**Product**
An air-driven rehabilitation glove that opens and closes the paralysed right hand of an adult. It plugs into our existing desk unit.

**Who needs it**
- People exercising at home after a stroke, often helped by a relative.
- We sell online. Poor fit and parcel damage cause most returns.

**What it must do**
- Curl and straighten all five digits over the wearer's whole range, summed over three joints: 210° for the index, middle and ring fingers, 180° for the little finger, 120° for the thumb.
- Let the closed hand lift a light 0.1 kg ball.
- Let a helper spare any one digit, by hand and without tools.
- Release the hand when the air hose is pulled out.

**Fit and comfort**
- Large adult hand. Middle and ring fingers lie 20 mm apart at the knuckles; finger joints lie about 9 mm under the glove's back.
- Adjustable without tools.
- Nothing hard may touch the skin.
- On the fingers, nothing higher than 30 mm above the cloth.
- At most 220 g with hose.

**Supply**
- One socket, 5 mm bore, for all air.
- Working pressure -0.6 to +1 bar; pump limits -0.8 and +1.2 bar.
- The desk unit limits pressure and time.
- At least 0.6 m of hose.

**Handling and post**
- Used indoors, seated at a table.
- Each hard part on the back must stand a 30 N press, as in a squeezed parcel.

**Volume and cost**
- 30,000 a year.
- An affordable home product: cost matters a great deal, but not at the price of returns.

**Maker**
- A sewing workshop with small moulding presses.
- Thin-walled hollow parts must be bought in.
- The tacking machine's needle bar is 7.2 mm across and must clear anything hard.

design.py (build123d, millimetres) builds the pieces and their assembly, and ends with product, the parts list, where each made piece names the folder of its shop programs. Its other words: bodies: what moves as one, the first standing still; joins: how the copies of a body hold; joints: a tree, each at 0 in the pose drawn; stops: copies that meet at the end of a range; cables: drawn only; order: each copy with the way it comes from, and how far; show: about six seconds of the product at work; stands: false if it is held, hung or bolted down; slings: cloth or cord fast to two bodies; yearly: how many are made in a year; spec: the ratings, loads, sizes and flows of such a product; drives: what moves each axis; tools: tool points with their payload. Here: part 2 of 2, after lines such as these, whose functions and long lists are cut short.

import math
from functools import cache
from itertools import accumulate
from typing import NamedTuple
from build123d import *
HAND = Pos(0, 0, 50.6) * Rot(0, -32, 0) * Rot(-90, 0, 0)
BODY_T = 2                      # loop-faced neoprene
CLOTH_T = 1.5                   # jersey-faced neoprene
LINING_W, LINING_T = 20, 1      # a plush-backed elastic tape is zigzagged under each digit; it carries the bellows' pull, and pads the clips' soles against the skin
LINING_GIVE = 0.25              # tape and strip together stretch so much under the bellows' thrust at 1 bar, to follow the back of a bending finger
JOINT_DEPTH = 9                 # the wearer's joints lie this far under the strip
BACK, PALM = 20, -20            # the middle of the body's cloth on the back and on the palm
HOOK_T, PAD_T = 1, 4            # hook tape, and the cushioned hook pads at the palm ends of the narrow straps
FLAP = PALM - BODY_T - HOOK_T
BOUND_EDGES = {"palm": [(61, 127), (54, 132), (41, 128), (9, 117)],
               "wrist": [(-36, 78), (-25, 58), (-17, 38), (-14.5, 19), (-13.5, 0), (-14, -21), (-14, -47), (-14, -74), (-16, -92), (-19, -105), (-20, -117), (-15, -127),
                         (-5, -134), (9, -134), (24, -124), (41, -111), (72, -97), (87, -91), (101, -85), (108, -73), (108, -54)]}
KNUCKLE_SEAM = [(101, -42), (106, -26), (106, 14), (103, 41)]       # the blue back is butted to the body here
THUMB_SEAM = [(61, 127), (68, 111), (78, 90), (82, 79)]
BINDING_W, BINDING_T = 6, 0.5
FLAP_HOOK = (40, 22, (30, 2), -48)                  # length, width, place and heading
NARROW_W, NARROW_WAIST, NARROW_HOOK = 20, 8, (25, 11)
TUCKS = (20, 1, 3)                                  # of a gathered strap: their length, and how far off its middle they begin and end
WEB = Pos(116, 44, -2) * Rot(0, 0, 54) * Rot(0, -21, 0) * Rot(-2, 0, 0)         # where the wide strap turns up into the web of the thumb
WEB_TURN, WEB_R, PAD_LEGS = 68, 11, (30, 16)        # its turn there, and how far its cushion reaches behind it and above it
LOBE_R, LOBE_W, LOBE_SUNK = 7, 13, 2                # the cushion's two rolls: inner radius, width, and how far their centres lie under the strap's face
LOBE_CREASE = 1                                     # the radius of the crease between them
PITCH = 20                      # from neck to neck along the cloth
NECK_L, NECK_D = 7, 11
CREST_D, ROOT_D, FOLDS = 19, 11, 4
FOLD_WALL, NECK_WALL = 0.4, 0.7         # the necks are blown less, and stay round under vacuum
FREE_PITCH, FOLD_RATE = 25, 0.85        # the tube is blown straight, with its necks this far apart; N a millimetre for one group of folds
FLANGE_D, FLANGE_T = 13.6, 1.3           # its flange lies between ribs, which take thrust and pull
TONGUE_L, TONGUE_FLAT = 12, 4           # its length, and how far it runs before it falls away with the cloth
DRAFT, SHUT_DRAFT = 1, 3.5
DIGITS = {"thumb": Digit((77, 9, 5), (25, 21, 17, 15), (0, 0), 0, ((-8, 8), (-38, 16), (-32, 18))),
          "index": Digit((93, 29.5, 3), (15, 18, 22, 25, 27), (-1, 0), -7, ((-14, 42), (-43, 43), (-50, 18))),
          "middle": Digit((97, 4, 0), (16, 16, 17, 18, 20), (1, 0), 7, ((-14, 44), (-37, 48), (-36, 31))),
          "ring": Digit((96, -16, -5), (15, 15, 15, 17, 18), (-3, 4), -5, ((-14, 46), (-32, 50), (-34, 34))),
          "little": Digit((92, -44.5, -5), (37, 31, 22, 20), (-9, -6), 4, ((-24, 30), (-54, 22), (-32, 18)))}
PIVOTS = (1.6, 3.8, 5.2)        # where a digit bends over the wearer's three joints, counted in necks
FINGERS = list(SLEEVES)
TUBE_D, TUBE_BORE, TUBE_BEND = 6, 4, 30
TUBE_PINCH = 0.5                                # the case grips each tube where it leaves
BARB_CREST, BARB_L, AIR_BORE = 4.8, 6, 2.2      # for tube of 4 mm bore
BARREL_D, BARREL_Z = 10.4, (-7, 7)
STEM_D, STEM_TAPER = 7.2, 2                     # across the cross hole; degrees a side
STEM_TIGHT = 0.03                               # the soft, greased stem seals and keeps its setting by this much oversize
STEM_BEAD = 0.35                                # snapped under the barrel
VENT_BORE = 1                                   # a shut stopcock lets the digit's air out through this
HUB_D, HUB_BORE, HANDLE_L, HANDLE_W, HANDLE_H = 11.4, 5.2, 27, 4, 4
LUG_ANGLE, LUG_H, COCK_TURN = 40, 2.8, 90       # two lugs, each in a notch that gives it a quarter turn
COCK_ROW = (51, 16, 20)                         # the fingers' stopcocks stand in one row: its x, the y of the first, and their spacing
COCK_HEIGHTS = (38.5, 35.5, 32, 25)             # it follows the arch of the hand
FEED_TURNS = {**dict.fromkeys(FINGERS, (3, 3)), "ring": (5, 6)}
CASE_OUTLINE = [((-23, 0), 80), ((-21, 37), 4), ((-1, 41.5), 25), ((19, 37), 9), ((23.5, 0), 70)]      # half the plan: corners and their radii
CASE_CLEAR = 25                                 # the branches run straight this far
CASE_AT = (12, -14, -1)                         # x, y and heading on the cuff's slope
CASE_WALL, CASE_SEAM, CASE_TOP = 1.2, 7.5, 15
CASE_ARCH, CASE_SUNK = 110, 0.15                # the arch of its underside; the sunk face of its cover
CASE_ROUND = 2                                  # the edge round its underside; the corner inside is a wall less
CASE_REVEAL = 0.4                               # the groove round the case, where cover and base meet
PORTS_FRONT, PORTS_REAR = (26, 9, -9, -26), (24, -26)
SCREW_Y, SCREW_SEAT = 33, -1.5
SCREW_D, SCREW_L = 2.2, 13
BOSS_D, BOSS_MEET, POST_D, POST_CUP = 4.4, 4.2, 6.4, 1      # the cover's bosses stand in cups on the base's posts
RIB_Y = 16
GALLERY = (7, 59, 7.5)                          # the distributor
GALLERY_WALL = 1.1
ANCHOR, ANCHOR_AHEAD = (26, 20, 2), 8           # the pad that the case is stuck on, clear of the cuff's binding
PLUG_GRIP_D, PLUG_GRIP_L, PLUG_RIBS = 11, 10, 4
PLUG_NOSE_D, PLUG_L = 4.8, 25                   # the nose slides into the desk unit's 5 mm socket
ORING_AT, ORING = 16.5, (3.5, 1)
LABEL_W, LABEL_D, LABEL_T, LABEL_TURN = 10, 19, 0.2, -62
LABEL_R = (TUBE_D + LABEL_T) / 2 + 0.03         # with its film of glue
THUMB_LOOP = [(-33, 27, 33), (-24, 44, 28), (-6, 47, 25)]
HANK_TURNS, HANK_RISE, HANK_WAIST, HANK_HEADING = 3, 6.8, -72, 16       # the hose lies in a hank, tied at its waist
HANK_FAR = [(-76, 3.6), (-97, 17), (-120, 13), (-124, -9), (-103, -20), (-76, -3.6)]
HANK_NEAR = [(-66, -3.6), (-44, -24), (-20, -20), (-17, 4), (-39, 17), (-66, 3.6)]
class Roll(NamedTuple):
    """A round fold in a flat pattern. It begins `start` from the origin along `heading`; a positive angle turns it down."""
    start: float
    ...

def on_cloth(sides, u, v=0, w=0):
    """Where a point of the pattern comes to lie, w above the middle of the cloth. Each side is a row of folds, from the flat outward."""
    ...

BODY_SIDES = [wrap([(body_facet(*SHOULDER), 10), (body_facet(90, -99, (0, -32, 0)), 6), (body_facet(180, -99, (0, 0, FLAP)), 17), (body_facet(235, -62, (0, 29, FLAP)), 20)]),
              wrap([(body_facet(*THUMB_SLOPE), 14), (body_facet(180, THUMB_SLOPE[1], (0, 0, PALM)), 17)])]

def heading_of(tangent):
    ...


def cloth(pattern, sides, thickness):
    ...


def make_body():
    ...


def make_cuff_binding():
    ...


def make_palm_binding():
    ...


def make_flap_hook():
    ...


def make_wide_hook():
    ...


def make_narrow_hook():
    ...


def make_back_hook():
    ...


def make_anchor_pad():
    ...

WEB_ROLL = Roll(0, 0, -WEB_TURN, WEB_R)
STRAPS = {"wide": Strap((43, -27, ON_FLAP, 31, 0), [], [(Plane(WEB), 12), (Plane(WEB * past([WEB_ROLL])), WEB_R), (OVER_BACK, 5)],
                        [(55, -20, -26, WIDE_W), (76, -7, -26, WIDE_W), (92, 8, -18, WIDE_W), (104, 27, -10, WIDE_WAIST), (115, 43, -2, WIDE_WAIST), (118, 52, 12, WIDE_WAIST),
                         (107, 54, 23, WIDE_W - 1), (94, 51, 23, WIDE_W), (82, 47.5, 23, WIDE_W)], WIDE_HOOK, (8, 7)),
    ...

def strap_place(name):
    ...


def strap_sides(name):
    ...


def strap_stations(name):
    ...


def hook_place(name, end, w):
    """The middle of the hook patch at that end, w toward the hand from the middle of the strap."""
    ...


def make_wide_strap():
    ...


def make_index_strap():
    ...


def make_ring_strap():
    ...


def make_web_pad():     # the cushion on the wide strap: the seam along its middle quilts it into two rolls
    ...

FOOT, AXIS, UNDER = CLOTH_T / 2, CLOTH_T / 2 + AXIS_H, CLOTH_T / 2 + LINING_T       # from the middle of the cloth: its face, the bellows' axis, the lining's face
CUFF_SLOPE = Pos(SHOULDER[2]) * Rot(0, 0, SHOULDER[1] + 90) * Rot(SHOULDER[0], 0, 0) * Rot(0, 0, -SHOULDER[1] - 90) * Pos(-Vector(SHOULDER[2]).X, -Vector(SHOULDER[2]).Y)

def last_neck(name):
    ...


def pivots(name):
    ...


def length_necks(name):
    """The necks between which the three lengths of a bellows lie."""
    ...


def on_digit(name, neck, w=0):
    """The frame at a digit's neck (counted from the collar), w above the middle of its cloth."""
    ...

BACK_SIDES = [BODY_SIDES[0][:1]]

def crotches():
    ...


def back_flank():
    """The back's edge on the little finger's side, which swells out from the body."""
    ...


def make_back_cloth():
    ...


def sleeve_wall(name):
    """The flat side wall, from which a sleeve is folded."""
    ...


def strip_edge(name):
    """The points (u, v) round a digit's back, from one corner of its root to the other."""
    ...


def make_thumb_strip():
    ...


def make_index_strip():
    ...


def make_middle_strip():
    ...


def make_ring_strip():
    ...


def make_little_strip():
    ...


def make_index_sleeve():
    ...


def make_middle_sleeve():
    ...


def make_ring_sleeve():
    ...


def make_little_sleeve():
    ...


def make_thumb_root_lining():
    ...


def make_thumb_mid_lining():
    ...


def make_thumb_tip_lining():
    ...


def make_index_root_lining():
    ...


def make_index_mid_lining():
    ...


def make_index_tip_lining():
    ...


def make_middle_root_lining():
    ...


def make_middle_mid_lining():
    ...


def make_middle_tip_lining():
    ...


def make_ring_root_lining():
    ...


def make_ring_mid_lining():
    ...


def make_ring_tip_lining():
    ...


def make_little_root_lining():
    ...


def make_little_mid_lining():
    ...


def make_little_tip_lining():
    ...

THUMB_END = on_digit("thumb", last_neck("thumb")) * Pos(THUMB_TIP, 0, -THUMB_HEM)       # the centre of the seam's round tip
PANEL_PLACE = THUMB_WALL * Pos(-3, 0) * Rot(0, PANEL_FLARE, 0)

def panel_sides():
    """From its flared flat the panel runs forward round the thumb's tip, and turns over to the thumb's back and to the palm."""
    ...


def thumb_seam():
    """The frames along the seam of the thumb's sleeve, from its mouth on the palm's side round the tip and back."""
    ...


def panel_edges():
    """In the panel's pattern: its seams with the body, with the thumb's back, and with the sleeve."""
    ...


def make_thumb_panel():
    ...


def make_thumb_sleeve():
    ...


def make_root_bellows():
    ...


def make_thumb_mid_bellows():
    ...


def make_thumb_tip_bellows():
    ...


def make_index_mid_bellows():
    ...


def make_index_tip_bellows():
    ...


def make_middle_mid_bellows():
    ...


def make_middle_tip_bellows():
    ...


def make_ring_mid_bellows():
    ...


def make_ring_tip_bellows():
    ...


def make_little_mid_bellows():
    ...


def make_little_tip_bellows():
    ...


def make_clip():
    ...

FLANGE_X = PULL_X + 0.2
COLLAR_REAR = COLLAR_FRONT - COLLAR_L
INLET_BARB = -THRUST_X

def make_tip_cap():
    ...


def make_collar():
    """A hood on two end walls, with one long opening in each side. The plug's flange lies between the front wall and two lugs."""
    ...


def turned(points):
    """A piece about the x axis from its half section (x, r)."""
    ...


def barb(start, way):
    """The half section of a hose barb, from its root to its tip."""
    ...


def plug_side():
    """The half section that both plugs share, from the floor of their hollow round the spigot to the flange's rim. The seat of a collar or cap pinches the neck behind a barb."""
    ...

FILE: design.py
def make_inlet_plug():
    return turned([*((-x, r) for x, r in plug_side()), (-FLANGE_X - FLANGE_T, barb(0, 1)[0][1]), *barb(INLET_BARB, -1)[1:], (INLET_BARB - BARB_L, AIR_BORE / 2), (-FLANGE_X, AIR_BORE / 2 - 0.1)])


def make_tip_plug():
    return turned([*plug_side(), (FLANGE_X + FLANGE_T, 0), (FLANGE_X, 0)])


# ---------------------------------------------------------------- the stopcocks: bought, barrel and stem as one unit
def stem_radius(z):
    return STEM_D / 2 + z * math.tan(math.radians(STEM_TAPER))


def upright(points):
    """A solid about the z axis from its half section (r, z)."""
    with BuildPart() as part:
        with BuildSketch(Plane.XZ):
            Polygon(*points, align=None)
        revolve(axis=Axis.Z)
    return part.part


def lug_sectors(angle, low, high):
    """Two opposite sectors, each from the trailing face of a lug; the stem shuts clockwise."""
    section = Face(Wire.make_polygon([(1, 0, low), (BARREL_D, 0, low), (BARREL_D, 0, high), (1, 0, high)]))
    return [Solid.revolve(section.rotate(Axis.Z, side + LUG_ANGLE / 2 - angle), angle, Axis.Z) for side in (0, 180)]


COCK_BARB = BARREL_D / 2 + 0.3
COCK_END = COCK_BARB + BARB_L
HUB_Z = BARREL_Z[1] + 0.2


def barrel_seat():
    low, high = BARREL_Z
    return upright([(0, low), (stem_radius(low), low), (stem_radius(high), high), (0, high)])


def hub_hollow():
    return upright([(0, 2.3), (HUB_BORE / 2 - 0.4, 2.3), (HUB_BORE / 2, HUB_Z + HANDLE_H), (0, HUB_Z + HANDLE_H)])


def vent(side):
    """The vent's bore, from the stopcock's middle to one side: the barrel's lies at -y, and the stem's at y, which the quarter turn brings round to the digit."""
    return Solid.make_cylinder(VENT_BORE / 2, BARREL_D, Plane((0, 0, 0), z_dir=(0, side, 0)))


def make_stopcock_barrel():
    (low, high), r = BARREL_Z, BARREL_D / 2
    with BuildPart() as barrel:
        add(upright([(0, low), (r - 0.2, low), (r, 0), (r - 0.15, high), (0, high)]))
        add(turned([(-COCK_END, 0), *barb(-COCK_BARB, -1)[::-1], (-COCK_BARB, 3), (COCK_BARB, 3), *barb(COCK_BARB, 1), (COCK_END, 0)]))
        add(barrel_seat(), mode=Mode.SUBTRACT)
        Cylinder(AIR_BORE / 2, 2 * COCK_END, rotation=(0, 90, 0), mode=Mode.SUBTRACT)
        add(vent(-1), mode=Mode.SUBTRACT)
        add(lug_sectors(COCK_TURN + LUG_ANGLE, high - LUG_H, high), mode=Mode.SUBTRACT)
    return barrel.part


def stem_taper():
    low, tight = BARREL_Z[0], STEM_TIGHT / 2
    foot = stem_radius(low)
    return upright([(0, HUB_Z), (stem_radius(HUB_Z) + tight, HUB_Z), (foot + tight, low - 0.05), (foot + STEM_BEAD, low - 0.05), (foot + STEM_BEAD, low - 0.5), (foot - 0.1, low - 1.5), (0, low - 1.5)])


def make_stopcock_stem():
    low, high = BARREL_Z
    hub, foot, wing = HUB_Z, stem_radius(low), HANDLE_W / 2
    with BuildPart() as stem:
        with BuildSketch(Plane.XY.offset(hub)) as handle:
            SlotOverall(HANDLE_L, HANDLE_W)
            Circle(HUB_D / 2)
            fillet([v for v in handle.vertices() if abs(abs(v.Y) - wing) < 0.01 and abs(v.X) < HUB_D / 2], 5)
        extrude(amount=HANDLE_H, taper=DRAFT)
        fillet(stem.edges().group_by(Axis.Z)[-1], 0.8)
        add(stem_taper())
        add([lug & upright([(0, 0), (BARREL_D / 2 - 0.2, 0), (BARREL_D / 2, hub), (0, hub)]) for lug in lug_sectors(LUG_ANGLE, high - LUG_H + 0.2, hub)])
        add(hub_hollow(), mode=Mode.SUBTRACT)
        add(upright([(0, -2.4), (foot - 1.3, -2.4), (foot - 1.1, low - 1.5), (0, low - 1.5)]), mode=Mode.SUBTRACT)
        Cylinder(AIR_BORE / 2, BARREL_D, rotation=(0, 90, 0), mode=Mode.SUBTRACT)
        add(vent(1), mode=Mode.SUBTRACT)
    return stem.part


# ---------------------------------------------------------------- the manifold
def case_plan(inset=0):
    corners = CASE_OUTLINE + [((x, -y), r) for (x, y), r in CASE_OUTLINE[-2:0:-1]]
    with BuildSketch() as plan:
        Polygon(*(p for p, _ in corners[::-1]), align=None)
        for p, radius in corners:
            fillet(plan.vertices().sort_by_distance((*p, 0))[0], radius)
        if inset:
            offset(amount=-inset)
    return plan.sketch


@cache
def base_form(inset):
    """The base's outside, or with an inset the room in it."""
    with BuildPart() as form:
        extrude(Pos(0, 0, CASE_SEAM) * case_plan(inset), amount=-CASE_SEAM - 9, taper=3)
        with Locations((0, 0, -CASE_ARCH)):
            Cylinder(CASE_ARCH + inset, 60, rotation=(0, 90, 0), mode=Mode.SUBTRACT)
        fillet([e for e in form.edges() if e.bounding_box().max.Z < inset + 1], CASE_ROUND - inset)
    return form.part


@cache
def cover_form(inset):
    with BuildPart() as form:
        extrude(Pos(0, 0, CASE_SEAM) * case_plan(inset), amount=CASE_TOP - CASE_SEAM - inset, taper=3)
        fillet(form.edges().group_by(Axis.Z)[-1], 0.5 if inset else 1.2)
    return form.part


def port_notches():
    return [Pos(way * 22, y, CASE_SEAM) * Rot(0, 90, 0) * Solid.make_cylinder((TUBE_D - TUBE_PINCH) / 2, 12, Plane.XY.offset(-6)) for way, ys in ((1, PORTS_FRONT), (-1, PORTS_REAR)) for y in ys]


def post(y, diameter, low, high, draft):
    """A drafted boss or core pin: `diameter` at z = low, growing by draft on the way to high."""
    return Pos(0, y) * upright([(0, low), (diameter / 2, low), (diameter / 2 + abs(high - low) * math.tan(math.radians(draft)), high), (0, high)])


def cradle(y, root, seat, lip):
    """A rib that stands on z = root and holds the distributor at z = seat between two lips."""
    with BuildPart() as rib:
        with BuildSketch(Plane.XY.offset(root)):
            with Locations((0, y)):
                Rectangle(GALLERY[0] + 4, CASE_WALL)
        extrude(amount=lip - root, taper=DRAFT / 2)
        with Locations((0, y, (seat + 2 * lip - seat) / 2)):
            Box(GALLERY[0] + 0.3, 2, 2 * abs(lip - seat), mode=Mode.SUBTRACT)
    return rib.part


GALLERY_LOW, GALLERY_HIGH = CASE_SEAM - GALLERY[2] / 2, CASE_SEAM + GALLERY[2] / 2


def base_wells():
    return [post(side * SCREW_Y, 5.4, SCREW_SEAT, -8, 4) for side in (1, -1)]


def make_manifold_base():
    with BuildPart() as base:
        add(base_form(0))
        add(base_form(CASE_WALL), mode=Mode.SUBTRACT)
        for side in (1, -1):
            y = side * SCREW_Y
            add([post(y, 7.6, SCREW_SEAT + CASE_WALL, -8, 2) & base_form(CASE_WALL / 2), post(y, POST_D, BOSS_MEET + POST_CUP, SCREW_SEAT, DRAFT)])
            add(post(y, BOSS_D + 0.25, BOSS_MEET, CASE_SEAM, DRAFT), mode=Mode.SUBTRACT)
            add(post(y, SCREW_D + 0.3, SCREW_SEAT - 1, BOSS_MEET + 1, DRAFT / 2), mode=Mode.SUBTRACT)
            add(cradle(side * RIB_Y, -0.6, GALLERY_LOW, GALLERY_LOW + 2))
        add(base_wells() + port_notches(), mode=Mode.SUBTRACT)
    return base.part


def make_manifold_cover():
    roof = CASE_TOP - CASE_WALL
    with BuildPart() as cover:
        add(cover_form(0))
        chamfer(cover.edges().group_by(Axis.Z)[0], CASE_REVEAL)
        add(cover_form(CASE_WALL), mode=Mode.SUBTRACT)
        extrude(Pos(0, 0, CASE_TOP) * case_plan(2.2), amount=-CASE_SUNK, mode=Mode.SUBTRACT)
        for side in (1, -1):
            add(post(side * SCREW_Y, BOSS_D, BOSS_MEET, roof + 0.3, DRAFT / 2))
            add(post(side * SCREW_Y, 1.7, roof, BOSS_MEET, DRAFT / 2), mode=Mode.SUBTRACT)
            add(cradle(side * RIB_Y, roof + 0.3, GALLERY_HIGH + GALLERY_WALL + 0.2, GALLERY_HIGH - 0.5))
        add(port_notches(), mode=Mode.SUBTRACT)
    return cover.part


GALLERY_BARB = GALLERY[0] / 2 + 1


def gallery_room():
    with BuildPart() as room:
        with BuildSketch(Plane.XY.offset(GALLERY[2] / 2)):
            RectangleRounded(GALLERY[0] - 2 * GALLERY_WALL, GALLERY[1] - 2 * GALLERY_WALL, 1)
        extrude(amount=GALLERY_WALL - GALLERY[2], taper=DRAFT)
    return room.part


def make_distributor():
    root = GALLERY[0] / 2 - GALLERY_WALL
    with BuildPart() as comb:
        with BuildSketch():
            RectangleRounded(*GALLERY[:2], 1.2)
        extrude(amount=GALLERY[2] / 2, both=True, taper=DRAFT)
        for turn, ys in ((0, PORTS_FRONT), (180, PORTS_REAR)):
            with Locations([Pos(0, y) * Rot(0, 0, turn) for y in ys]):
                add(turned([(root, 0), (root, 2.5), (GALLERY_BARB, 2.5), *barb(GALLERY_BARB, 1), (GALLERY_BARB + BARB_L, 0)]))
                add(turned([(0, 0), (0, AIR_BORE / 2), (GALLERY_BARB + BARB_L, AIR_BORE / 2), (GALLERY_BARB + BARB_L, 0)]), mode=Mode.SUBTRACT)
        add(gallery_room(), mode=Mode.SUBTRACT)
    return comb.part


def make_distributor_lid():     # solvent-welded to the distributor
    with BuildPart() as lid:
        with BuildSketch():
            RectangleRounded(GALLERY[0] - 0.2, GALLERY[1] - 0.2, 1.2)
        extrude(amount=GALLERY_WALL, taper=DRAFT)
        with BuildSketch():     # the tongue that locates it for welding
            RectangleRounded(GALLERY[0] - 2 * GALLERY_WALL - 0.2, GALLERY[1] - 2 * GALLERY_WALL - 0.2, 0.9)
        extrude(amount=-0.6, taper=DRAFT)
    return lid.part


def make_screw():       # pan-head tapping screw with a cross recess
    with BuildPart() as screw:
        add(upright([(0, -SCREW_L), (0.2, -SCREW_L), (SCREW_D / 2, 1.76 - SCREW_L), (SCREW_D / 2, 0), (2.1, 0), (2.1, 1.06), (1.4, 1.83), (0, 1.83)]))
        with BuildSketch(Plane.XY.offset(1.83)):
            for turn in (0, 90):
                Rectangle(2.3, 0.6, rotation=turn)
        extrude(amount=-1.1, mode=Mode.SUBTRACT)
    return screw.part


# ---------------------------------------------------------------- tubes, hose and plug
ANCHOR_PLACE = CUFF_SLOPE * Pos(*CASE_AT[:2], (BODY_T + ANCHOR[2]) / 2) * Rot(0, 0, CASE_AT[2]) * Pos(ANCHOR_AHEAD, 0)
CASE = ANCHOR_PLACE * Pos(-ANCHOR_AHEAD, 0, ANCHOR[2] / 2 - 0.1)


def port(way, y, x):
    return (CASE * Pos(way * x, y, CASE_SEAM)).position


def inlet(name, x):
    return (on_digit(name, 0, AXIS) * Pos(x, 0, 0)).position


@cache
def cock_place(name):
    """Each stopcock is held upright above the cloth, in line with its branch."""
    if name == "thumb":
        collar = inlet(name, COLLAR_REAR - 1)
        way = (collar - Vector(THUMB_LOOP[-1])).normalized()
        at, up = collar - way * (COCK_END + 6), Plane(on_digit(name, 0)).z_dir
    else:
        k, (x, first, spacing) = FINGERS.index(name), COCK_ROW
        at, up = Vector(x, first - k * spacing, COCK_HEIGHTS[k]), Vector(0, 0, 1)
        way = (at - port(1, PORTS_FRONT[k], CASE_CLEAR)).normalized()
    return Plane(at, x_dir=way, z_dir=up - way * up.dot(way)).location


def at_cock(name, x):
    return (cock_place(name) * Pos(x, 0, 0)).position


def tube(path):
    with BuildPart() as part:
        with BuildSketch(Plane(path @ 0, z_dir=path % 0)):
            Circle(TUBE_D / 2)
            Circle(TUBE_BORE / 2, mode=Mode.SUBTRACT)
        sweep(path=path)
    return part.part


def routed(*points):
    """A tube's path through these corners, each rounded as widely as its straights allow. It is straight over the barb at each end."""
    legs = [Vector(b) - Vector(a) for a, b in zip(points, points[1:])]
    room = [leg.length * 0.48 if 0 < k < len(legs) - 1 else leg.length - BARB_L for k, leg in enumerate(legs)]
    edges, at = [], Vector(points[0])
    for corner, a, b, *spare in zip(points[1:], legs, legs[1:], room, room[1:]):
        cut = min(*spare, TUBE_BEND * math.tan(math.radians(a.get_angle(b)) / 2))
        first, last = Vector(corner) - a.normalized() * cut, Vector(corner) + b.normalized() * cut
        edges, at = [*edges, Edge.make_line(at, first), Edge.make_tangent_arc(first, a, last)], last
    return Wire([*edges, Edge.make_line(at, points[-1])])


def branch_path(name):
    if name == "thumb":
        return routed(port(-1, PORTS_REAR[0], GALLERY_BARB), port(-1, PORTS_REAR[0], 35), *THUMB_LOOP, at_cock(name, -COCK_BARB))
    y = PORTS_FRONT[FINGERS.index(name)]
    return routed(port(1, y, GALLERY_BARB), port(1, y, CASE_CLEAR), at_cock(name, -COCK_BARB))


def feed_path(name):
    corners = [inlet(name, COLLAR_REAR - 1)] if name == "thumb" else [at_cock(name, COCK_END + FEED_TURNS[name][0]), inlet(name, COLLAR_REAR + FEED_TURNS[name][1])]
    return routed(at_cock(name, COCK_BARB), *corners, inlet(name, INLET_BARB))


HOSE_EXIT = Pos(port(-1, PORTS_REAR[1], 30)) * Rot(0, 0, HANK_HEADING)
PLUG = HOSE_EXIT * Pos(-54, -18, (HANK_TURNS + 1) * HANK_RISE) * Rot(0, 0, -35) * Rot(0, -8, 0)


def hose_path():
    hank = [(-45, 2, HANK_RISE)]
    for turn in range(1, HANK_TURNS + 1):
        hank += [(x, y, turn * HANK_RISE) for x, y in HANK_FAR]
        hank += [(x, y, (turn + min(k / 3, 1)) * HANK_RISE) for k, (x, y) in enumerate(HANK_NEAR) if turn < HANK_TURNS]
    return routed(port(-1, PORTS_REAR[1], GALLERY_BARB), HOSE_EXIT.position, *((HOSE_EXIT * Pos(p)).position for p in hank), (PLUG * Pos(-BARB_L - 6, 0, 0)).position, PLUG.position)


def make_thumb_branch():
    return tube(branch_path("thumb"))


def make_index_branch():
    return tube(branch_path("index"))


def make_middle_branch():
    return tube(branch_path("middle"))


def make_ring_branch():
    return tube(branch_path("ring"))


def make_little_branch():
    return tube(branch_path("little"))


def make_thumb_feed():
    return tube(feed_path("thumb"))


def make_index_feed():
    return tube(feed_path("index"))


def make_middle_feed():
    return tube(feed_path("middle"))


def make_ring_feed():
    return tube(feed_path("ring"))


def make_little_feed():
    return tube(feed_path("little"))


def make_hose():
    return tube(hose_path())


def make_hose_plug():
    grip, nose, step = PLUG_GRIP_D / 2, PLUG_NOSE_D / 2, PLUG_GRIP_L / PLUG_RIBS
    ribs = [(k * step + x, r) for k in range(PLUG_RIBS) for x, r in ((0, grip), (1.4, grip), (1.45, grip - 1.4), (step - 0.05, grip - 1.4))]
    groove = [(ORING_AT + x * ORING[1], r) for x, r in ((-0.7, nose), (-0.7, ORING[0] / 2), (0.7, ORING[0] / 2), (0.7, nose))]
    return turned([*barb(0, -1)[::-1], *ribs, (PLUG_GRIP_L, grip - 0.5), (PLUG_GRIP_L + 3, grip - 1.8), (PLUG_GRIP_L + 3, nose), *groove, (PLUG_L - 1, nose - 0.1), (PLUG_L, nose - 0.6),
                   (PLUG_L, 1), (PLUG_GRIP_L, 0.85), (-BARB_L, AIR_BORE / 2)])


def make_o_ring():
    with BuildPart() as ring:
        Torus(sum(ORING) / 2, ORING[1] / 2)
    return ring.part


def label_pattern():
    with BuildSketch() as pattern:
        with Locations((-LABEL_D / 2 - 8, 0)):
            Circle(LABEL_D / 2)
        with Locations((-12, 0)):
            Rectangle(12 + LABEL_R * math.radians(330), LABEL_W, align=(Align.MIN, Align.CENTER))
    return pattern.sketch, [[Roll(0, 0, 330, LABEL_R)]], LABEL_T


def make_label():
    return cloth(*label_pattern())


LABEL_PLACE = Plane(Vector(THUMB_LOOP[-1]) + Plane(cock_place("thumb")).x_dir * 4, x_dir=Plane(cock_place("thumb")).y_dir, z_dir=Plane(cock_place("thumb")).z_dir).location * Rot(0, LABEL_TURN, 0) * Pos(0, 0, LABEL_R)

if __name__ == "__main__":
    root_bellows, wide_hook, back_hook = make_root_bellows(), make_wide_hook(), make_back_hook()
    clip, collar, tip_cap, inlet_plug, tip_plug = make_clip(), make_collar(), make_tip_cap(), make_inlet_plug(), make_tip_plug()
    barrel, stem, narrow_hook, screw = make_stopcock_barrel(), make_stopcock_stem(), make_narrow_hook(), make_screw()
    _, mid_neck, tip_neck, _ = length_necks("middle")
    BODY = HAND * Pos(0, 0, BACK)
    assembly = Compound(children=[
        BODY * make_body(),  # Body-1
        BODY * make_cuff_binding(),  # Cuff binding-1
        BODY * make_palm_binding(),  # Palm binding-1
        BODY * make_back_cloth(),  # Back cloth-1
        HAND * PANEL_PLACE * make_thumb_panel(),  # Thumb panel-1
        HAND * Pos(*FLAP_HOOK[2], (PALM + FLAP) / 2) * Rot(0, 0, FLAP_HOOK[3]) * make_flap_hook(),  # Flap hook-1
        HAND * strap_place("wide") * make_wide_strap(),  # Wide strap-1
        HAND * WEB * make_web_pad(),  # Web pad-1
        HAND * strap_place("index") * make_index_strap(),  # Index strap-1
        HAND * strap_place("ring") * make_ring_strap(),  # Ring strap-1
        *[HAND * hook_place("wide", end, FOOT + HOOK_T / 2) * wide_hook for end in (0, -1)],  # Wide hook
        *[HAND * hook_place(name, 0, FOOT + PAD_T / 2) * narrow_hook for name in ("index", "ring")],  # Narrow hook
        *[HAND * hook_place(name, -1, FOOT + HOOK_T / 2) * back_hook for name in ("index", "ring")],  # Back hook
        HAND * on_digit("thumb", 0) * make_thumb_strip(),  # Thumb strip-1
        HAND * on_digit("index", 0) * make_index_strip(),  # Index strip-1
        HAND * on_digit("middle", 0) * make_middle_strip(),  # Middle strip-1
        HAND * on_digit("ring", 0) * make_ring_strip(),  # Ring strip-1
        HAND * on_digit("little", 0) * make_little_strip(),  # Little strip-1

        HAND * on_digit("thumb", 0) * make_thumb_root_lining(),  # Thumb root lining-1
        HAND * on_digit("thumb", 0) * make_thumb_mid_lining(),  # Thumb mid lining-1
        HAND * on_digit("thumb", 0) * make_thumb_tip_lining(),  # Thumb tip lining-1
        HAND * on_digit("index", 0) * make_index_root_lining(),  # Index root lining-1
        HAND * on_digit("index", 0) * make_index_mid_lining(),  # Index mid lining-1
        HAND * on_digit("index", 0) * make_index_tip_lining(),  # Index tip lining-1
        HAND * on_digit("middle", 0) * make_middle_root_lining(),  # Middle root lining-1
        HAND * on_digit("middle", 0) * make_middle_mid_lining(),  # Middle mid lining-1
        HAND * on_digit("middle", 0) * make_middle_tip_lining(),  # Middle tip lining-1
        HAND * on_digit("ring", 0) * make_ring_root_lining(),  # Ring root lining-1
        HAND * on_digit("ring", 0) * make_ring_mid_lining(),  # Ring mid lining-1
        HAND * on_digit("ring", 0) * make_ring_tip_lining(),  # Ring tip lining-1
        HAND * on_digit("little", 0) * make_little_root_lining(),  # Little root lining-1
        HAND * on_digit("little", 0) * make_little_mid_lining(),  # Little mid lining-1
        HAND * on_digit("little", 0) * make_little_tip_lining(),  # Little tip lining-1
        HAND * THUMB_END * Pos(-CLOTH_T, 0) * make_thumb_sleeve(),  # Thumb sleeve-1
        HAND * sleeve_wall("index") * make_index_sleeve(),  # Index sleeve-1
        HAND * sleeve_wall("middle") * make_middle_sleeve(),  # Middle sleeve-1
        HAND * sleeve_wall("ring") * make_ring_sleeve(),  # Ring sleeve-1
        HAND * sleeve_wall("little") * make_little_sleeve(),  # Little sleeve-1
        *[HAND * on_digit(name, 0) * root_bellows for name in DIGITS],  # Root bellows
        HAND * on_digit("thumb", mid_neck) * make_thumb_mid_bellows(),  # Thumb mid bellows-1
        HAND * on_digit("thumb", tip_neck) * make_thumb_tip_bellows(),  # Thumb tip bellows-1
        HAND * on_digit("index", mid_neck) * make_index_mid_bellows(),  # Index mid bellows-1
        HAND * on_digit("index", tip_neck) * make_index_tip_bellows(),  # Index tip bellows-1
        HAND * on_digit("middle", mid_neck) * make_middle_mid_bellows(),  # Middle mid bellows-1
        HAND * on_digit("middle", tip_neck) * make_middle_tip_bellows(),  # Middle tip bellows-1
        HAND * on_digit("ring", mid_neck) * make_ring_mid_bellows(),  # Ring mid bellows-1
        HAND * on_digit("ring", tip_neck) * make_ring_tip_bellows(),  # Ring tip bellows-1
        HAND * on_digit("little", mid_neck) * make_little_mid_bellows(),  # Little mid bellows-1
        HAND * on_digit("little", tip_neck) * make_little_tip_bellows(),  # Little tip bellows-1
        *[HAND * on_digit(name, 0, FOOT) * collar for name in DIGITS],  # Collar
        *[HAND * on_digit(name, neck, FOOT) * clip for name in DIGITS for neck in range(1, last_neck(name))],  # Clip
        *[HAND * on_digit(name, last_neck(name), FOOT) * tip_cap for name in DIGITS],  # Tip cap
        *[HAND * on_digit(name, 0, AXIS) * inlet_plug for name in DIGITS],  # Inlet plug
        *[HAND * on_digit(name, last_neck(name), AXIS) * tip_plug for name in DIGITS],  # Tip plug
        *[HAND * cock_place(name) * barrel for name in DIGITS],  # Stopcock barrel
        *[HAND * cock_place(name) * stem for name in DIGITS],  # Stopcock stem
        HAND * make_thumb_branch(),  # Thumb branch-1
        HAND * make_index_branch(),  # Index branch-1
        HAND * make_middle_branch(),  # Middle branch-1
        HAND * make_ring_branch(),  # Ring branch-1
        HAND * make_little_branch(),  # Little branch-1
        HAND * make_thumb_feed(),  # Thumb feed-1
        HAND * make_index_feed(),  # Index feed-1
        HAND * make_middle_feed(),  # Middle feed-1
        HAND * make_ring_feed(),  # Ring feed-1
        HAND * make_little_feed(),  # Little feed-1
        HAND * ANCHOR_PLACE * make_anchor_pad(),  # Anchor pad-1
        HAND * CASE * make_manifold_base(),  # Manifold base-1
        HAND * CASE * make_manifold_cover(),  # Manifold cover-1
        HAND * CASE * Pos(0, 0, CASE_SEAM) * make_distributor(),  # Distributor-1
        HAND * CASE * Pos(0, 0, GALLERY_HIGH) * make_distributor_lid(),  # Distributor lid-1
        *[HAND * CASE * Pos(0, side * SCREW_Y, SCREW_SEAT) * Rot(180, 0, 0) * screw for side in (1, -1)],  # Screw
        HAND * make_hose(),  # Hose-1
        HAND * PLUG * make_hose_plug(),  # Hose plug-1
        HAND * PLUG * Pos(ORING_AT, 0, 0) * Rot(0, 90, 0) * make_o_ring(),  # O-ring-1
        HAND * LABEL_PLACE * make_label(),  # Label-1
    ])


# ---------------------------------------------------------------- the product
def made(material, finish, *names, **more):
    return {name: {"folder": name.lower().replace(" ", "_"), "material": material, "finish": finish, **more} for name in names}


def each(pattern):
    return [pattern.format(name.title()) for name in DIGITS]


BLUE, STRAP_BLUE, BLACK_CLOTH, BLACK = "#3548d2 fabric", "#1450c0 fabric", "#121214 fabric", "#232327 plastic"
TUBE_GRAMS = math.pi * (TUBE_D ** 2 - TUBE_BORE ** 2) / 4 * 0.00115       # for each millimetre


def tubing(path, material="TPU", shore=85, finish="#111113 plastic"):
    return {"bought": f"{material} tube {TUBE_D} x {TUBE_BORE}, {shore} Shore A, cut to {round(path.length)} mm", "material": material, "finish": finish, "tube": TUBE_D, "grams": round(path.length * TUBE_GRAMS, 1)}


CORRUGATED = f"blown corrugated TPE tube {CREST_D} x {NECK_D}, 92 Shore A, {FOLDS} folds and a neck every {FREE_PITCH} mm, 1.5 bar, one length to a digit"
TAPE = f"plush-backed woven elastic tape {LINING_W} x {LINING_T}, 12 N at {LINING_GIVE:.0%} stretch, one length to a digit"       # the neoprene strip adds 5 N
STOPCOCK = f"three-way air stopcock for {TUBE_BORE} mm tube, barbed, quarter turn, vents its outlet when shut, 2 bar"
pieces = {
    **made("fabric", BLACK_CLOTH, "Body", "Flap hook", "Wide hook", "Narrow hook", "Back hook", "Anchor pad"),
    **made("fabric", BLUE, "Back cloth", "Thumb panel", "Wide strap", "Web pad", *each("{} strip"), *each("{} sleeve"), flexible=True),
    **made("fabric", STRAP_BLUE, "Index strap", "Ring strap", flexible=True),
    **made("PP", "#34353b plastic", "Clip"),
    **made("acetal (POM)", "#34353b plastic", "Collar"),
    **made("ABS", "#34353b plastic", "Tip cap"),
    **made("PP", BLACK, "Inlet plug", "Tip plug"),
    **made("ABS", BLACK, "Manifold base", "Manifold cover", "Distributor", "Distributor lid"),
    **made("acetal (POM)", "white plastic", "Hose plug"),
    **made("PET", "#f1ebe8 plastic", "Label", flexible=True),
    **{name: {"bought": CORRUGATED, "material": "TPE", "finish": "#151517 plastic", "flexible": True} for name in ("Root bellows", *each("{} mid bellows"), *each("{} tip bellows"))},
    **{name: {"bought": TAPE, "material": "fabric", "finish": BLACK_CLOTH, "flexible": True} for name in (*each("{} root lining"), *each("{} mid lining"), *each("{} tip lining"))},
    "Stopcock barrel": {"bought": STOPCOCK, "material": "ABS", "finish": "white plastic"},
    "Stopcock stem": {"bought": STOPCOCK, "material": "LDPE", "finish": "white plastic"},
    **{name: {"bought": "fold-over elastic binding 15 mm", "material": "fabric", "finish": "#222226 fabric"} for name in ("Cuff binding", "Palm binding")},
    **{f"{name.title()} branch": tubing(branch_path(name)) for name in DIGITS},
    **{f"{name.title()} feed": tubing(feed_path(name)) for name in DIGITS},
    "Hose": tubing(hose_path(), "silicone", 70, "#28282c rubber"),
    "Screw": {"bought": f"TAPPING {SCREW_D}x{SCREW_L}", "finish": "zinc steel"},
    "O-ring": {"bought": f"ORING {ORING[0]}x{ORING[1]}", "material": "silicone", "finish": "white rubber"},
}
FIRST_CLIP = dict(zip(DIGITS, accumulate((last_neck(name) - 1 for name in DIGITS), initial=0)))
JOINTS = {name: [f"{name} {joint}" for joint in (("CMC", "MCP", "IP") if name == "thumb" else ("MCP", "PIP", "DIP"))] for name in DIGITS}
LINKS = {name: ["glove", *(f"{name} {link}" for link in ("proximal", "middle", "distal"))] for name in DIGITS}


def spot(place):
    return list((HAND * (place if isinstance(place, Location) else Pos(place))).position)


def way(place, direction):
    return list((HAND * place * Pos(direction)).position - (HAND * place).position)


def its(piece, name):
    return f"{piece}-{list(DIGITS).index(name) + 1}"


def bellows_at(name, k):
    return (its("Root bellows", name), f"{name.title()} mid bellows-1", f"{name.title()} tip bellows-1")[k]


def tape_of(name):
    return [f"{name.title()} {stretch} lining-1" for stretch in ("root", "mid", "tip")]


def holder_at(name, neck):
    return its("Collar", name) if neck == 0 else its("Tip cap", name) if neck == last_neck(name) else f"Clip-{FIRST_CLIP[name] + neck}"


def link_at(name, neck):
    return LINKS[name][sum(neck > pivot for pivot in pivots(name))]


def thrust(bar):
    return bar * 0.1 * math.pi * ((CREST_D + ROOT_D) / 2 - FOLD_WALL) ** 2 / 4


def net_torque(bar):
    """What is left about the wearer's joints at the fist, in N m: the bellows' push beyond what its folds take, less the pull of the stretched back."""
    groups = last_neck("middle")
    back_rate = thrust(WORKING_BAR) / (LINING_GIVE * (PITCH - TONGUE_L / groups))
    bend = math.radians(sum(closes - opens for opens, closes in DIGITS["middle"].travel)) / groups
    growth = JOINT_DEPTH * math.radians(sum(closes for _, closes in DIGITS["middle"].travel)) / groups      # of the finger's back, in each pitch
    push = thrust(bar) - FOLD_RATE * (PITCH + AXIS * bend - FREE_PITCH)
    stretch = max(growth, push / (FOLD_RATE + back_rate))       # the sleeve's grip on the finger is not counted on
    return round(((push - FOLD_RATE * stretch) * (AXIS + JOINT_DEPTH) - back_rate * stretch * JOINT_DEPTH) / 1000, 2)


# The back is cut for the half curled hand. A long finger's back is 14 mm shorter when straight, where the cloth lies slack between the clips, and 19 mm longer at the fist.
# A bellows pushes with 17 N at 1 bar. At the fist its folds take 5 N; the rest stretches the back by 22 mm, so that the fingertip is not pressed, and leaves 0.17 N m at every joint.
# At the straight finger the folds take 6 of the 10 N that -0.6 bar gives, which leaves 0.10 N m to open it
WORKING_BAR, PUMP_BAR = 1.0, 1.2
bodies, joints, drives, stops, slings, flows, tools = {"glove": []}, [], [], [], [], [], []
HOOKS = {"wide": ["Wide hook-1", "Wide hook-2"], "index": ["Narrow hook-1", "Back hook-1"], "ring": ["Narrow hook-2", "Back hook-2"]}
joins = [[piece, "Body-1", "sew"] for piece in ("Cuff binding-1", "Palm binding-1", "Back cloth-1", "Thumb panel-1", "Flap hook-1", "Anchor pad-1")]
# No seam holds a strap to the glove: the hook patches at both its ends, like the flap's, are pressed on the body's loops and peel off by hand
joins += [[hook, f"{name.title()} strap-1", "sew"] for name, hooks in HOOKS.items() for hook in hooks]
joins += [["Web pad-1", "Wide strap-1", "sew"], ["Thumb panel-1", "Thumb strip-1", "sew"], ["Manifold base-1", "Anchor pad-1", "glue"], ["Distributor lid-1", "Distributor-1", "weld"],
          ["Hose-1", "Distributor-1", "press"], ["Hose-1", "Hose plug-1", "press"], ["Label-1", "Thumb branch-1", "glue"]]
slings.append(["Thumb panel-1", "glove", LINKS["thumb"][3]])
for name, digit in DIGITS.items():
    strip, sleeve = f"{name.title()} strip-1", f"{name.title()} sleeve-1"
    links, tape, barrel_copy, stem_copy = LINKS[name], tape_of(name), its("Stopcock barrel", name), its("Stopcock stem", name)
    inlet_copy, tip_copy = its("Inlet plug", name), its("Tip plug", name)
    ground, rim = ("Body-1", "Thumb panel-1") if name == "thumb" else ("Back cloth-1", strip)
    for neck in range(last_neck(name) + 1):
        holder = holder_at(name, neck)
        bodies.setdefault(link_at(name, neck), []).append(holder)
        joins += [[holder, bellows_at(name, k), "snap"] for k in range(3) if length_necks(name)[k] <= neck <= length_necks(name)[k + 1]]
        joins.append([holder, strip if neck > 1 else ground, "snap"] if neck else [holder, "Body-1", "sew"])
    joins += [[its("Tip cap", name), layer, "glue"] for layer in (strip, tape[-1])]
    for k in range(3):
        length, pivot = bellows_at(name, k), on_digit(name, pivots(name)[k])
        across = way(pivot if name == "thumb" else Location(), (0, 1, 0))       # the wearer's fingers bend side by side, however their bellows lean
        # A digit has no pivots: it bends and stretches between all its clips. Here three hinges in the cloth take the bend of all its groups of folds, and the stretch is left out
        joints.append({"name": JOINTS[name][k], "type": "hinge", "on": links[k], "moves": links[k + 1], "at": spot(pivot), "axis": across,
                       "range": list(digit.travel[k]), "flexes": tape[k]})
        # A digit's three drives are one bellows, and all open digits share one pressure; the fastest stroke takes a second
        drives.append({"joint": JOINTS[name][k], "by": [length, tape[k]] if k == 1 else [tape[k], length], "rated": net_torque(WORKING_BAR), "peak": net_torque(PUMP_BAR),
                       "speed": digit.travel[k][1] - digit.travel[k][0]})
        slings.append([length, *links[k:k + 2]])
    bodies[links[1]] += [bellows_at(name, 0), bellows_at(name, 1)]
    bodies[links[2]] += dict.fromkeys((strip, *tape[1:], rim, sleeve))
    bodies[links[3]] += [bellows_at(name, 2), tip_copy]
    slings += [[piece, links[1], links[3]] for piece in (strip, sleeve)]        # sewn into one tube of cloth, which is buttoned to all three links and bends with them
    joins += [[tape[0], ground, "sew"], *([stretch, strip, "sew"] for stretch in tape[1:]), [sleeve, rim, "sew"]]
    joins += [[inlet_copy, bellows_at(name, 0), "press"], [tip_copy, bellows_at(name, 2), "press"], [its("Collar", name), inlet_copy, "snap"], [its("Tip cap", name), tip_copy, "snap"]]
    joins += [[f"{name.title()} {part}-1", other, "press"] for part, other in (("branch", "Distributor-1"), ("branch", barrel_copy), ("feed", barrel_copy), ("feed", inlet_copy))]
    cock = f"{name} stopcock"
    bodies[cock] = [stem_copy]
    joints.append({"name": cock, "type": "hinge", "on": "glove", "moves": cock, "at": spot(cock_place(name)), "axis": way(cock_place(name), (0, 0, -1)), "range": [0, COCK_TURN], "holds_by": [stem_copy, barrel_copy]})
    stops += [{"joint": cock, "at": end, "between": [stem_copy, barrel_copy]} for end in (0, COCK_TURN)]
    tip = on_digit(name, last_neck(name), AXIS)
    flows.append({"of": "air", "bar": WORKING_BAR, "in": spot(PLUG * Pos(PLUG_L - 1, 0, 0)), "out": spot(tip * Pos(-1, 0, 0)), "open": {cock: 0}, "shut": {cock: COCK_TURN}, "bore": 1.6})
    tools.append({"on": its("Tip cap", name), "at": spot(on_digit(name, last_neck(name), -8)), "payload_kg": 0.1})


def put(copies, place=Location(), direction=(0, 0, 1), travel=40):
    return {"put": [copies] if isinstance(copies, str) else copies, "from": way(place, direction), "travel": travel}


def digit_steps(name):
    """The tape is zigzagged under the digit's back while that lies flat, along both edges and across on each side of a slot, and the sleeve is overlocked round the rim."""
    steps = [{"put": [f"{name.title()} strip-1"]}, put(tape_of(name), on_digit(name, PIVOTS[1]), (0, 0, -1), 15)]
    return steps + [put(copy, on_digit(name, last_neck(name) - 1.5), (0, 0, -1), 20) for copy in ["Thumb panel-1"] * (name == "thumb") + [f"{name.title()} sleeve-1"]]


def bellows_steps(name):
    """The plugs are pressed into the tube's two ends and the feed is pushed on its barb, all in the open."""
    return [{"put": [bellows_at(name, k) for k in range(3)]}, put(its("Tip plug", name), on_digit(name, last_neck(name)), (1, 0, 0), 10),
            *(put(copy, on_digit(name, 0), (-1, 0, 0), 10) for copy in (its("Inlet plug", name), f"{name.title()} feed-1"))]


# Every seam is sewn first, while the cloth can lie flat: the needle meets nothing stiff but the grooves in a collar's tabs, which come last
order = [{"put": ["Body-1"]}, put("Flap hook-1", direction=(-1, 0, 0), travel=70), put("Back cloth-1", direction=(1, 0, 0)), put("Anchor pad-1", ANCHOR_PLACE)]
order += [{"put": [tape], "in_place": "wound"} for tape in ("Cuff binding-1", "Palm binding-1")]       # folded over the edge as they are sewn
for name in DIGITS:     # each cap stands in a nest, sole up, and its sewn digit is drawn over the tongue by hand and held there while the cement sets
    capped = [{"put": [its("Tip cap", name)]}, put(f"@{name} cloth", on_digit(name, last_neck(name)), (0, 0, -1), 10)]
    order += [{"group": f"{name} cloth", "steps": digit_steps(name)}, {"group": f"{name} digit", "steps": capped}, put(f"@{name} digit", on_digit(name, 0), (1, 0, 0), 70)]
for name in DIGITS:     # then each collar is tacked on and the clips are buttoned in, from the thumb on, so that each bellows snaps into its seats from a side that is still free
    order += [put(holder_at(name, neck), on_digit(name, neck), travel=10) for neck in range(last_neck(name))]
    order += [{"group": f"{name} bellows", "steps": bellows_steps(name)}, put(f"@{name} bellows", on_digit(name, 0), (0, -1, 0), 20)]
    if name == "middle":        # it comes down into the gap beside the ring finger's cap before it goes in sideways
        order[-1] = {"put": [f"@{name} bellows"], "path": [way(on_digit(name, 0), (0, -12, 0)), way(on_digit(name, 0), (0, 0, 25))]}
air = [{"put": ["Distributor-1"]}, put("Distributor lid-1", CASE, travel=10)]
for name in DIGITS:
    air += [put(f"{name.title()} branch-1", CASE, (-1 if name == "thumb" else 1, 0, 0), 10), put([its("Stopcock barrel", name), its("Stopcock stem", name)], cock_place(name), (1, 0, 0), 10)]
air += [put("Hose-1", CASE, (-1, 0, 0), 10), put("Hose plug-1", PLUG, (1, 0, 0), 10), put("O-ring-1", PLUG, (1, 0, 0), 12), {"put": ["Label-1"], "in_place": "wound"},
        put("Manifold base-1", CASE, (0, 0, -1), 20), put("Manifold cover-1", CASE, travel=20), put(["Screw-1", "Screw-2"], CASE, (0, 0, -1), 20)]
# The air side comes from the wrist: each stopcock, held by its barrel, goes straight into the free end of its feed, and the manifold is then stuck on its pad
order += [{"group": "air side", "steps": air}, {"put": ["@air side"], "path": [way(CASE, (-BARB_L - 2, 0, 0)), way(CASE, (-20, 0, 60))]}]
for name, hooks in HOOKS.items():       # last, each strap is drawn into its gap between the digits, and both its tabs are pressed down
    sewn = [{"put": [f"{name.title()} strap-1"]}, *(put(hook, hook_place(name, end, 0), travel=10) for hook, end in zip(hooks, (0, -1)))]
    order += [{"group": f"{name} strap", "steps": sewn + [put("Web pad-1", WEB, (1, 0, -1), 10)] * (name == "wide")}, put(f"@{name} strap", direction=(1, 0, 0), travel=100)]


BEAD = 1.7
LIGHT_THREAD, DARK_THREAD, BLACK_THREAD = "#3d78cf fabric", "#142a80 fabric", "#0a0a0b fabric"


def thread(diameter, finish, stitches):
    """Sewing thread through (body, frame, heading) along the cloth."""
    return {"d": diameter, "finish": finish, "through": [[body, spot(place), way(place * Rot(0, 0, heading), (1, 0, 0))] for body, place, heading in stitches]}


def box_stitch(place, length, width):
    x, y, r = length / 2, width / 2, 2
    corners = [(r - x, -y, 0), (x - r, -y, 0), (x, r - y, 90), (x, y - r, 90), (x - r, y, 180), (r - x, y, 180), (-x, y - r, 270), (-x, r - y, 270), (r - x, -y, 0)]
    return thread(0.6, DARK_THREAD, [("glove", place * Pos(u, v), heading) for u, v, heading in corners])


def zigzag(seam, place=Pos(0, 0, BACK), sides=BODY_SIDES, face=BODY_T / 2, finish=LIGHT_THREAD, step=1.7, throw=1.5):
    """A zigzag along a seam of the body, or of the cloth that lies at this place with these folds."""
    line = Wire.make_polygon([Vector(p) for p in seam], close=False)
    count = round(line.length / step)
    spots = [(line @ (k / count) + (line % (k / count)).cross(Vector(0, 0, throw * (-1) ** k)), line % (k / count)) for k in range(1, count)]
    return thread(0.5, finish, [("glove", place * on_cloth(sides, p.X, p.Y, face + math.copysign(0.2, face)), heading_of(t)) for p, t in spots])


def gathers(name):
    """The tucks on both sides of the hand, where a narrow strap is gathered to pass between the fingers."""
    line, (length, near, far), tucks = Edge.make_spline(strap_stations(name)), TUCKS, []
    waist = [line.param_at_point(at) for at, station in zip(strap_stations(name), STRAPS[name].route) if station[3] <= NARROW_W / 2]
    for start, run in ((waist[0], -length), (waist[-1], length)):
        for side in (1, -1):
            spots = [(line @ (t := start + run * k / 4 / line.length) + (line % t).cross(Vector(0, 0, side * (near + (far - near) * k / 4))), line % t * run) for k in range(5)]
            tucks.append(thread(0.5, DARK_THREAD, [("glove", strap_place(name) * on_cloth(strap_sides(name), p.X, p.Y, -FOOT - 0.1), heading_of(t)) for p, t in spots]))
    return tucks


def overlock(name):
    """The bead of stitches along a finger's edges, which takes in the sleeve from its mouth."""
    line = Edge.make_spline([Vector(p) for p in strip_edge(name)])
    spots = [(line @ (k / 48), line % (k / 48)) for k in range(1, 48)]
    return thread(BEAD, LIGHT_THREAD, [(link_at(name, p.X / PITCH), on_digit(name, p.X / PITCH) * Pos(0, p.Y), heading_of(t)) for p, t in spots])


def back_overlock(edge):
    """The same bead round the notches of the blue back, and along its side."""
    spots = [(edge @ (k / 6), edge % (k / 6)) for k in range(7)]
    return thread(BEAD, LIGHT_THREAD, [("glove", Pos(0, 0, BACK) * on_cloth(BACK_SIDES, p.X, p.Y), heading_of(t)) for p, t in spots])


def thumb_overlock():
    """And the one half way down the thumb's sides, between panel and sleeve."""
    past_joint = Plane(on_digit("thumb", PIVOTS[2]))
    return thread(BEAD, LIGHT_THREAD, [(LINKS["thumb"][2 + (past_joint.to_local_coords(place.position).X > 0)], place * Pos(0, FOOT), 0) for place in thumb_seam()])


def topstitch(edge, step=2.5):
    """The zigzag along the inner edge of a binding."""
    line = Edge.make_spline([Vector(p) for p in BOUND_EDGES[edge]])
    count = round(line.length / step)
    spots = [(line @ (k / count) + (line % (k / count)).cross(Vector(0, 0, 1.2 + 0.9 * (-1) ** k - BINDING_W)), line % (k / count)) for k in range(1, count)]
    return thread(0.6, BLACK_THREAD, [("glove", Pos(0, 0, BACK) * on_cloth(BODY_SIDES, p.X, p.Y, BODY_T / 2 + BINDING_T + 0.2), heading_of(t)) for p, t in spots])


def web_seam():
    """The zigzag along the middle of the web pad."""
    crease = math.sqrt((LOBE_R + CLOTH_T + LOBE_CREASE) ** 2 - (LOBE_W / 2) ** 2) - LOBE_CREASE - LOBE_SUNK + FOOT
    return zigzag([(-PAD_LEGS[0], 0), (WEB_ROLL.length + PAD_LEGS[1] - crease, 0)], WEB, [[WEB_ROLL]], -crease - 0.6, DARK_THREAD, 1.3, 0.7)


def twist_tie():
    """The coated wire that is wound round the waist of the hank."""
    y, low, high = HANK_FAR[0][1] + TUBE_D / 2 + 0.8, HANK_RISE - TUBE_D / 2 - 0.8, HANK_TURNS * HANK_RISE + TUBE_D / 2 + 0.8
    turn = [((0, low), (1, 0)), ((y, HANK_RISE), (0, 1)), ((y, HANK_TURNS * HANK_RISE), (0, 1)), ((0, high), (-1, 0)), ((-y, HANK_TURNS * HANK_RISE), (0, -1)), ((-y, HANK_RISE), (0, -1))]
    return {"d": 1.2, "finish": "chrome", "through": [["glove", spot(HOSE_EXIT * Pos(HANK_WAIST + k / 4 - 2, *at)), way(HOSE_EXIT, (0, *heading))] for k, (at, heading) in enumerate(turn * 3)]}


# No wire runs to the glove: the only supply is air, -0.6 to +1 bar through the hose. The cords below are its stitches and the hose's tie.
cables = [*(box_stitch(hook_place(name, end, -FOOT - 0.2), *strap.hook) for name, strap in STRAPS.items() for end in (0, -1)), *gathers("index"), *gathers("ring"),
          zigzag(THUMB_SEAM), zigzag([panel_edges()[0][0], panel_edges()[2][0]], PANEL_PLACE, panel_sides(), FOOT, throw=1), zigzag([BOUND_EDGES["wrist"][-1], *KNUCKLE_SEAM]),
          *map(overlock, FINGERS), *map(back_overlock, [back_flank(), *crotches()]), thumb_overlock(), *map(topstitch, BOUND_EDGES), web_seam(), twist_tie()]


def pose(share, names=DIGITS):
    """Each joint of these digits at a share of its travel: -1 straight, 1 a fist."""
    return {joint: round(share * abs(DIGITS[name].travel[k][share > 0]), 1) for name in names for k, joint in enumerate(JOINTS[name])}


FIST = {**pose(0.85, FINGERS), **pose(0.4, ["thumb"])}
PINCH = {joint: FIST[joint] for name in ("thumb", "index") for joint in JOINTS[name]}
product = {
    "name": "Pneumatic hand rehabilitation glove",
    "yearly": 30000,
    "stands": False,
    "pieces": pieces,
    "bodies": bodies,
    "joins": joins,
    "joints": joints,
    "stops": stops,
    "slings": slings,
    "drives": drives,
    "tools": tools,
    "cables": cables,
    "order": order,
    "show": [{"move": pose(-0.8), "seconds": 1.2}, {"move": FIST, "seconds": 1.5}, {"move": pose(-0.8), "seconds": 1.3},
             *({"move": {f"{name} stopcock": COCK_TURN}, "seconds": 0.4} for name in ("ring", "middle", "little")), {"move": PINCH, "seconds": 1.3}],
    "spec": {"grams": 177, "flows": flows},
}
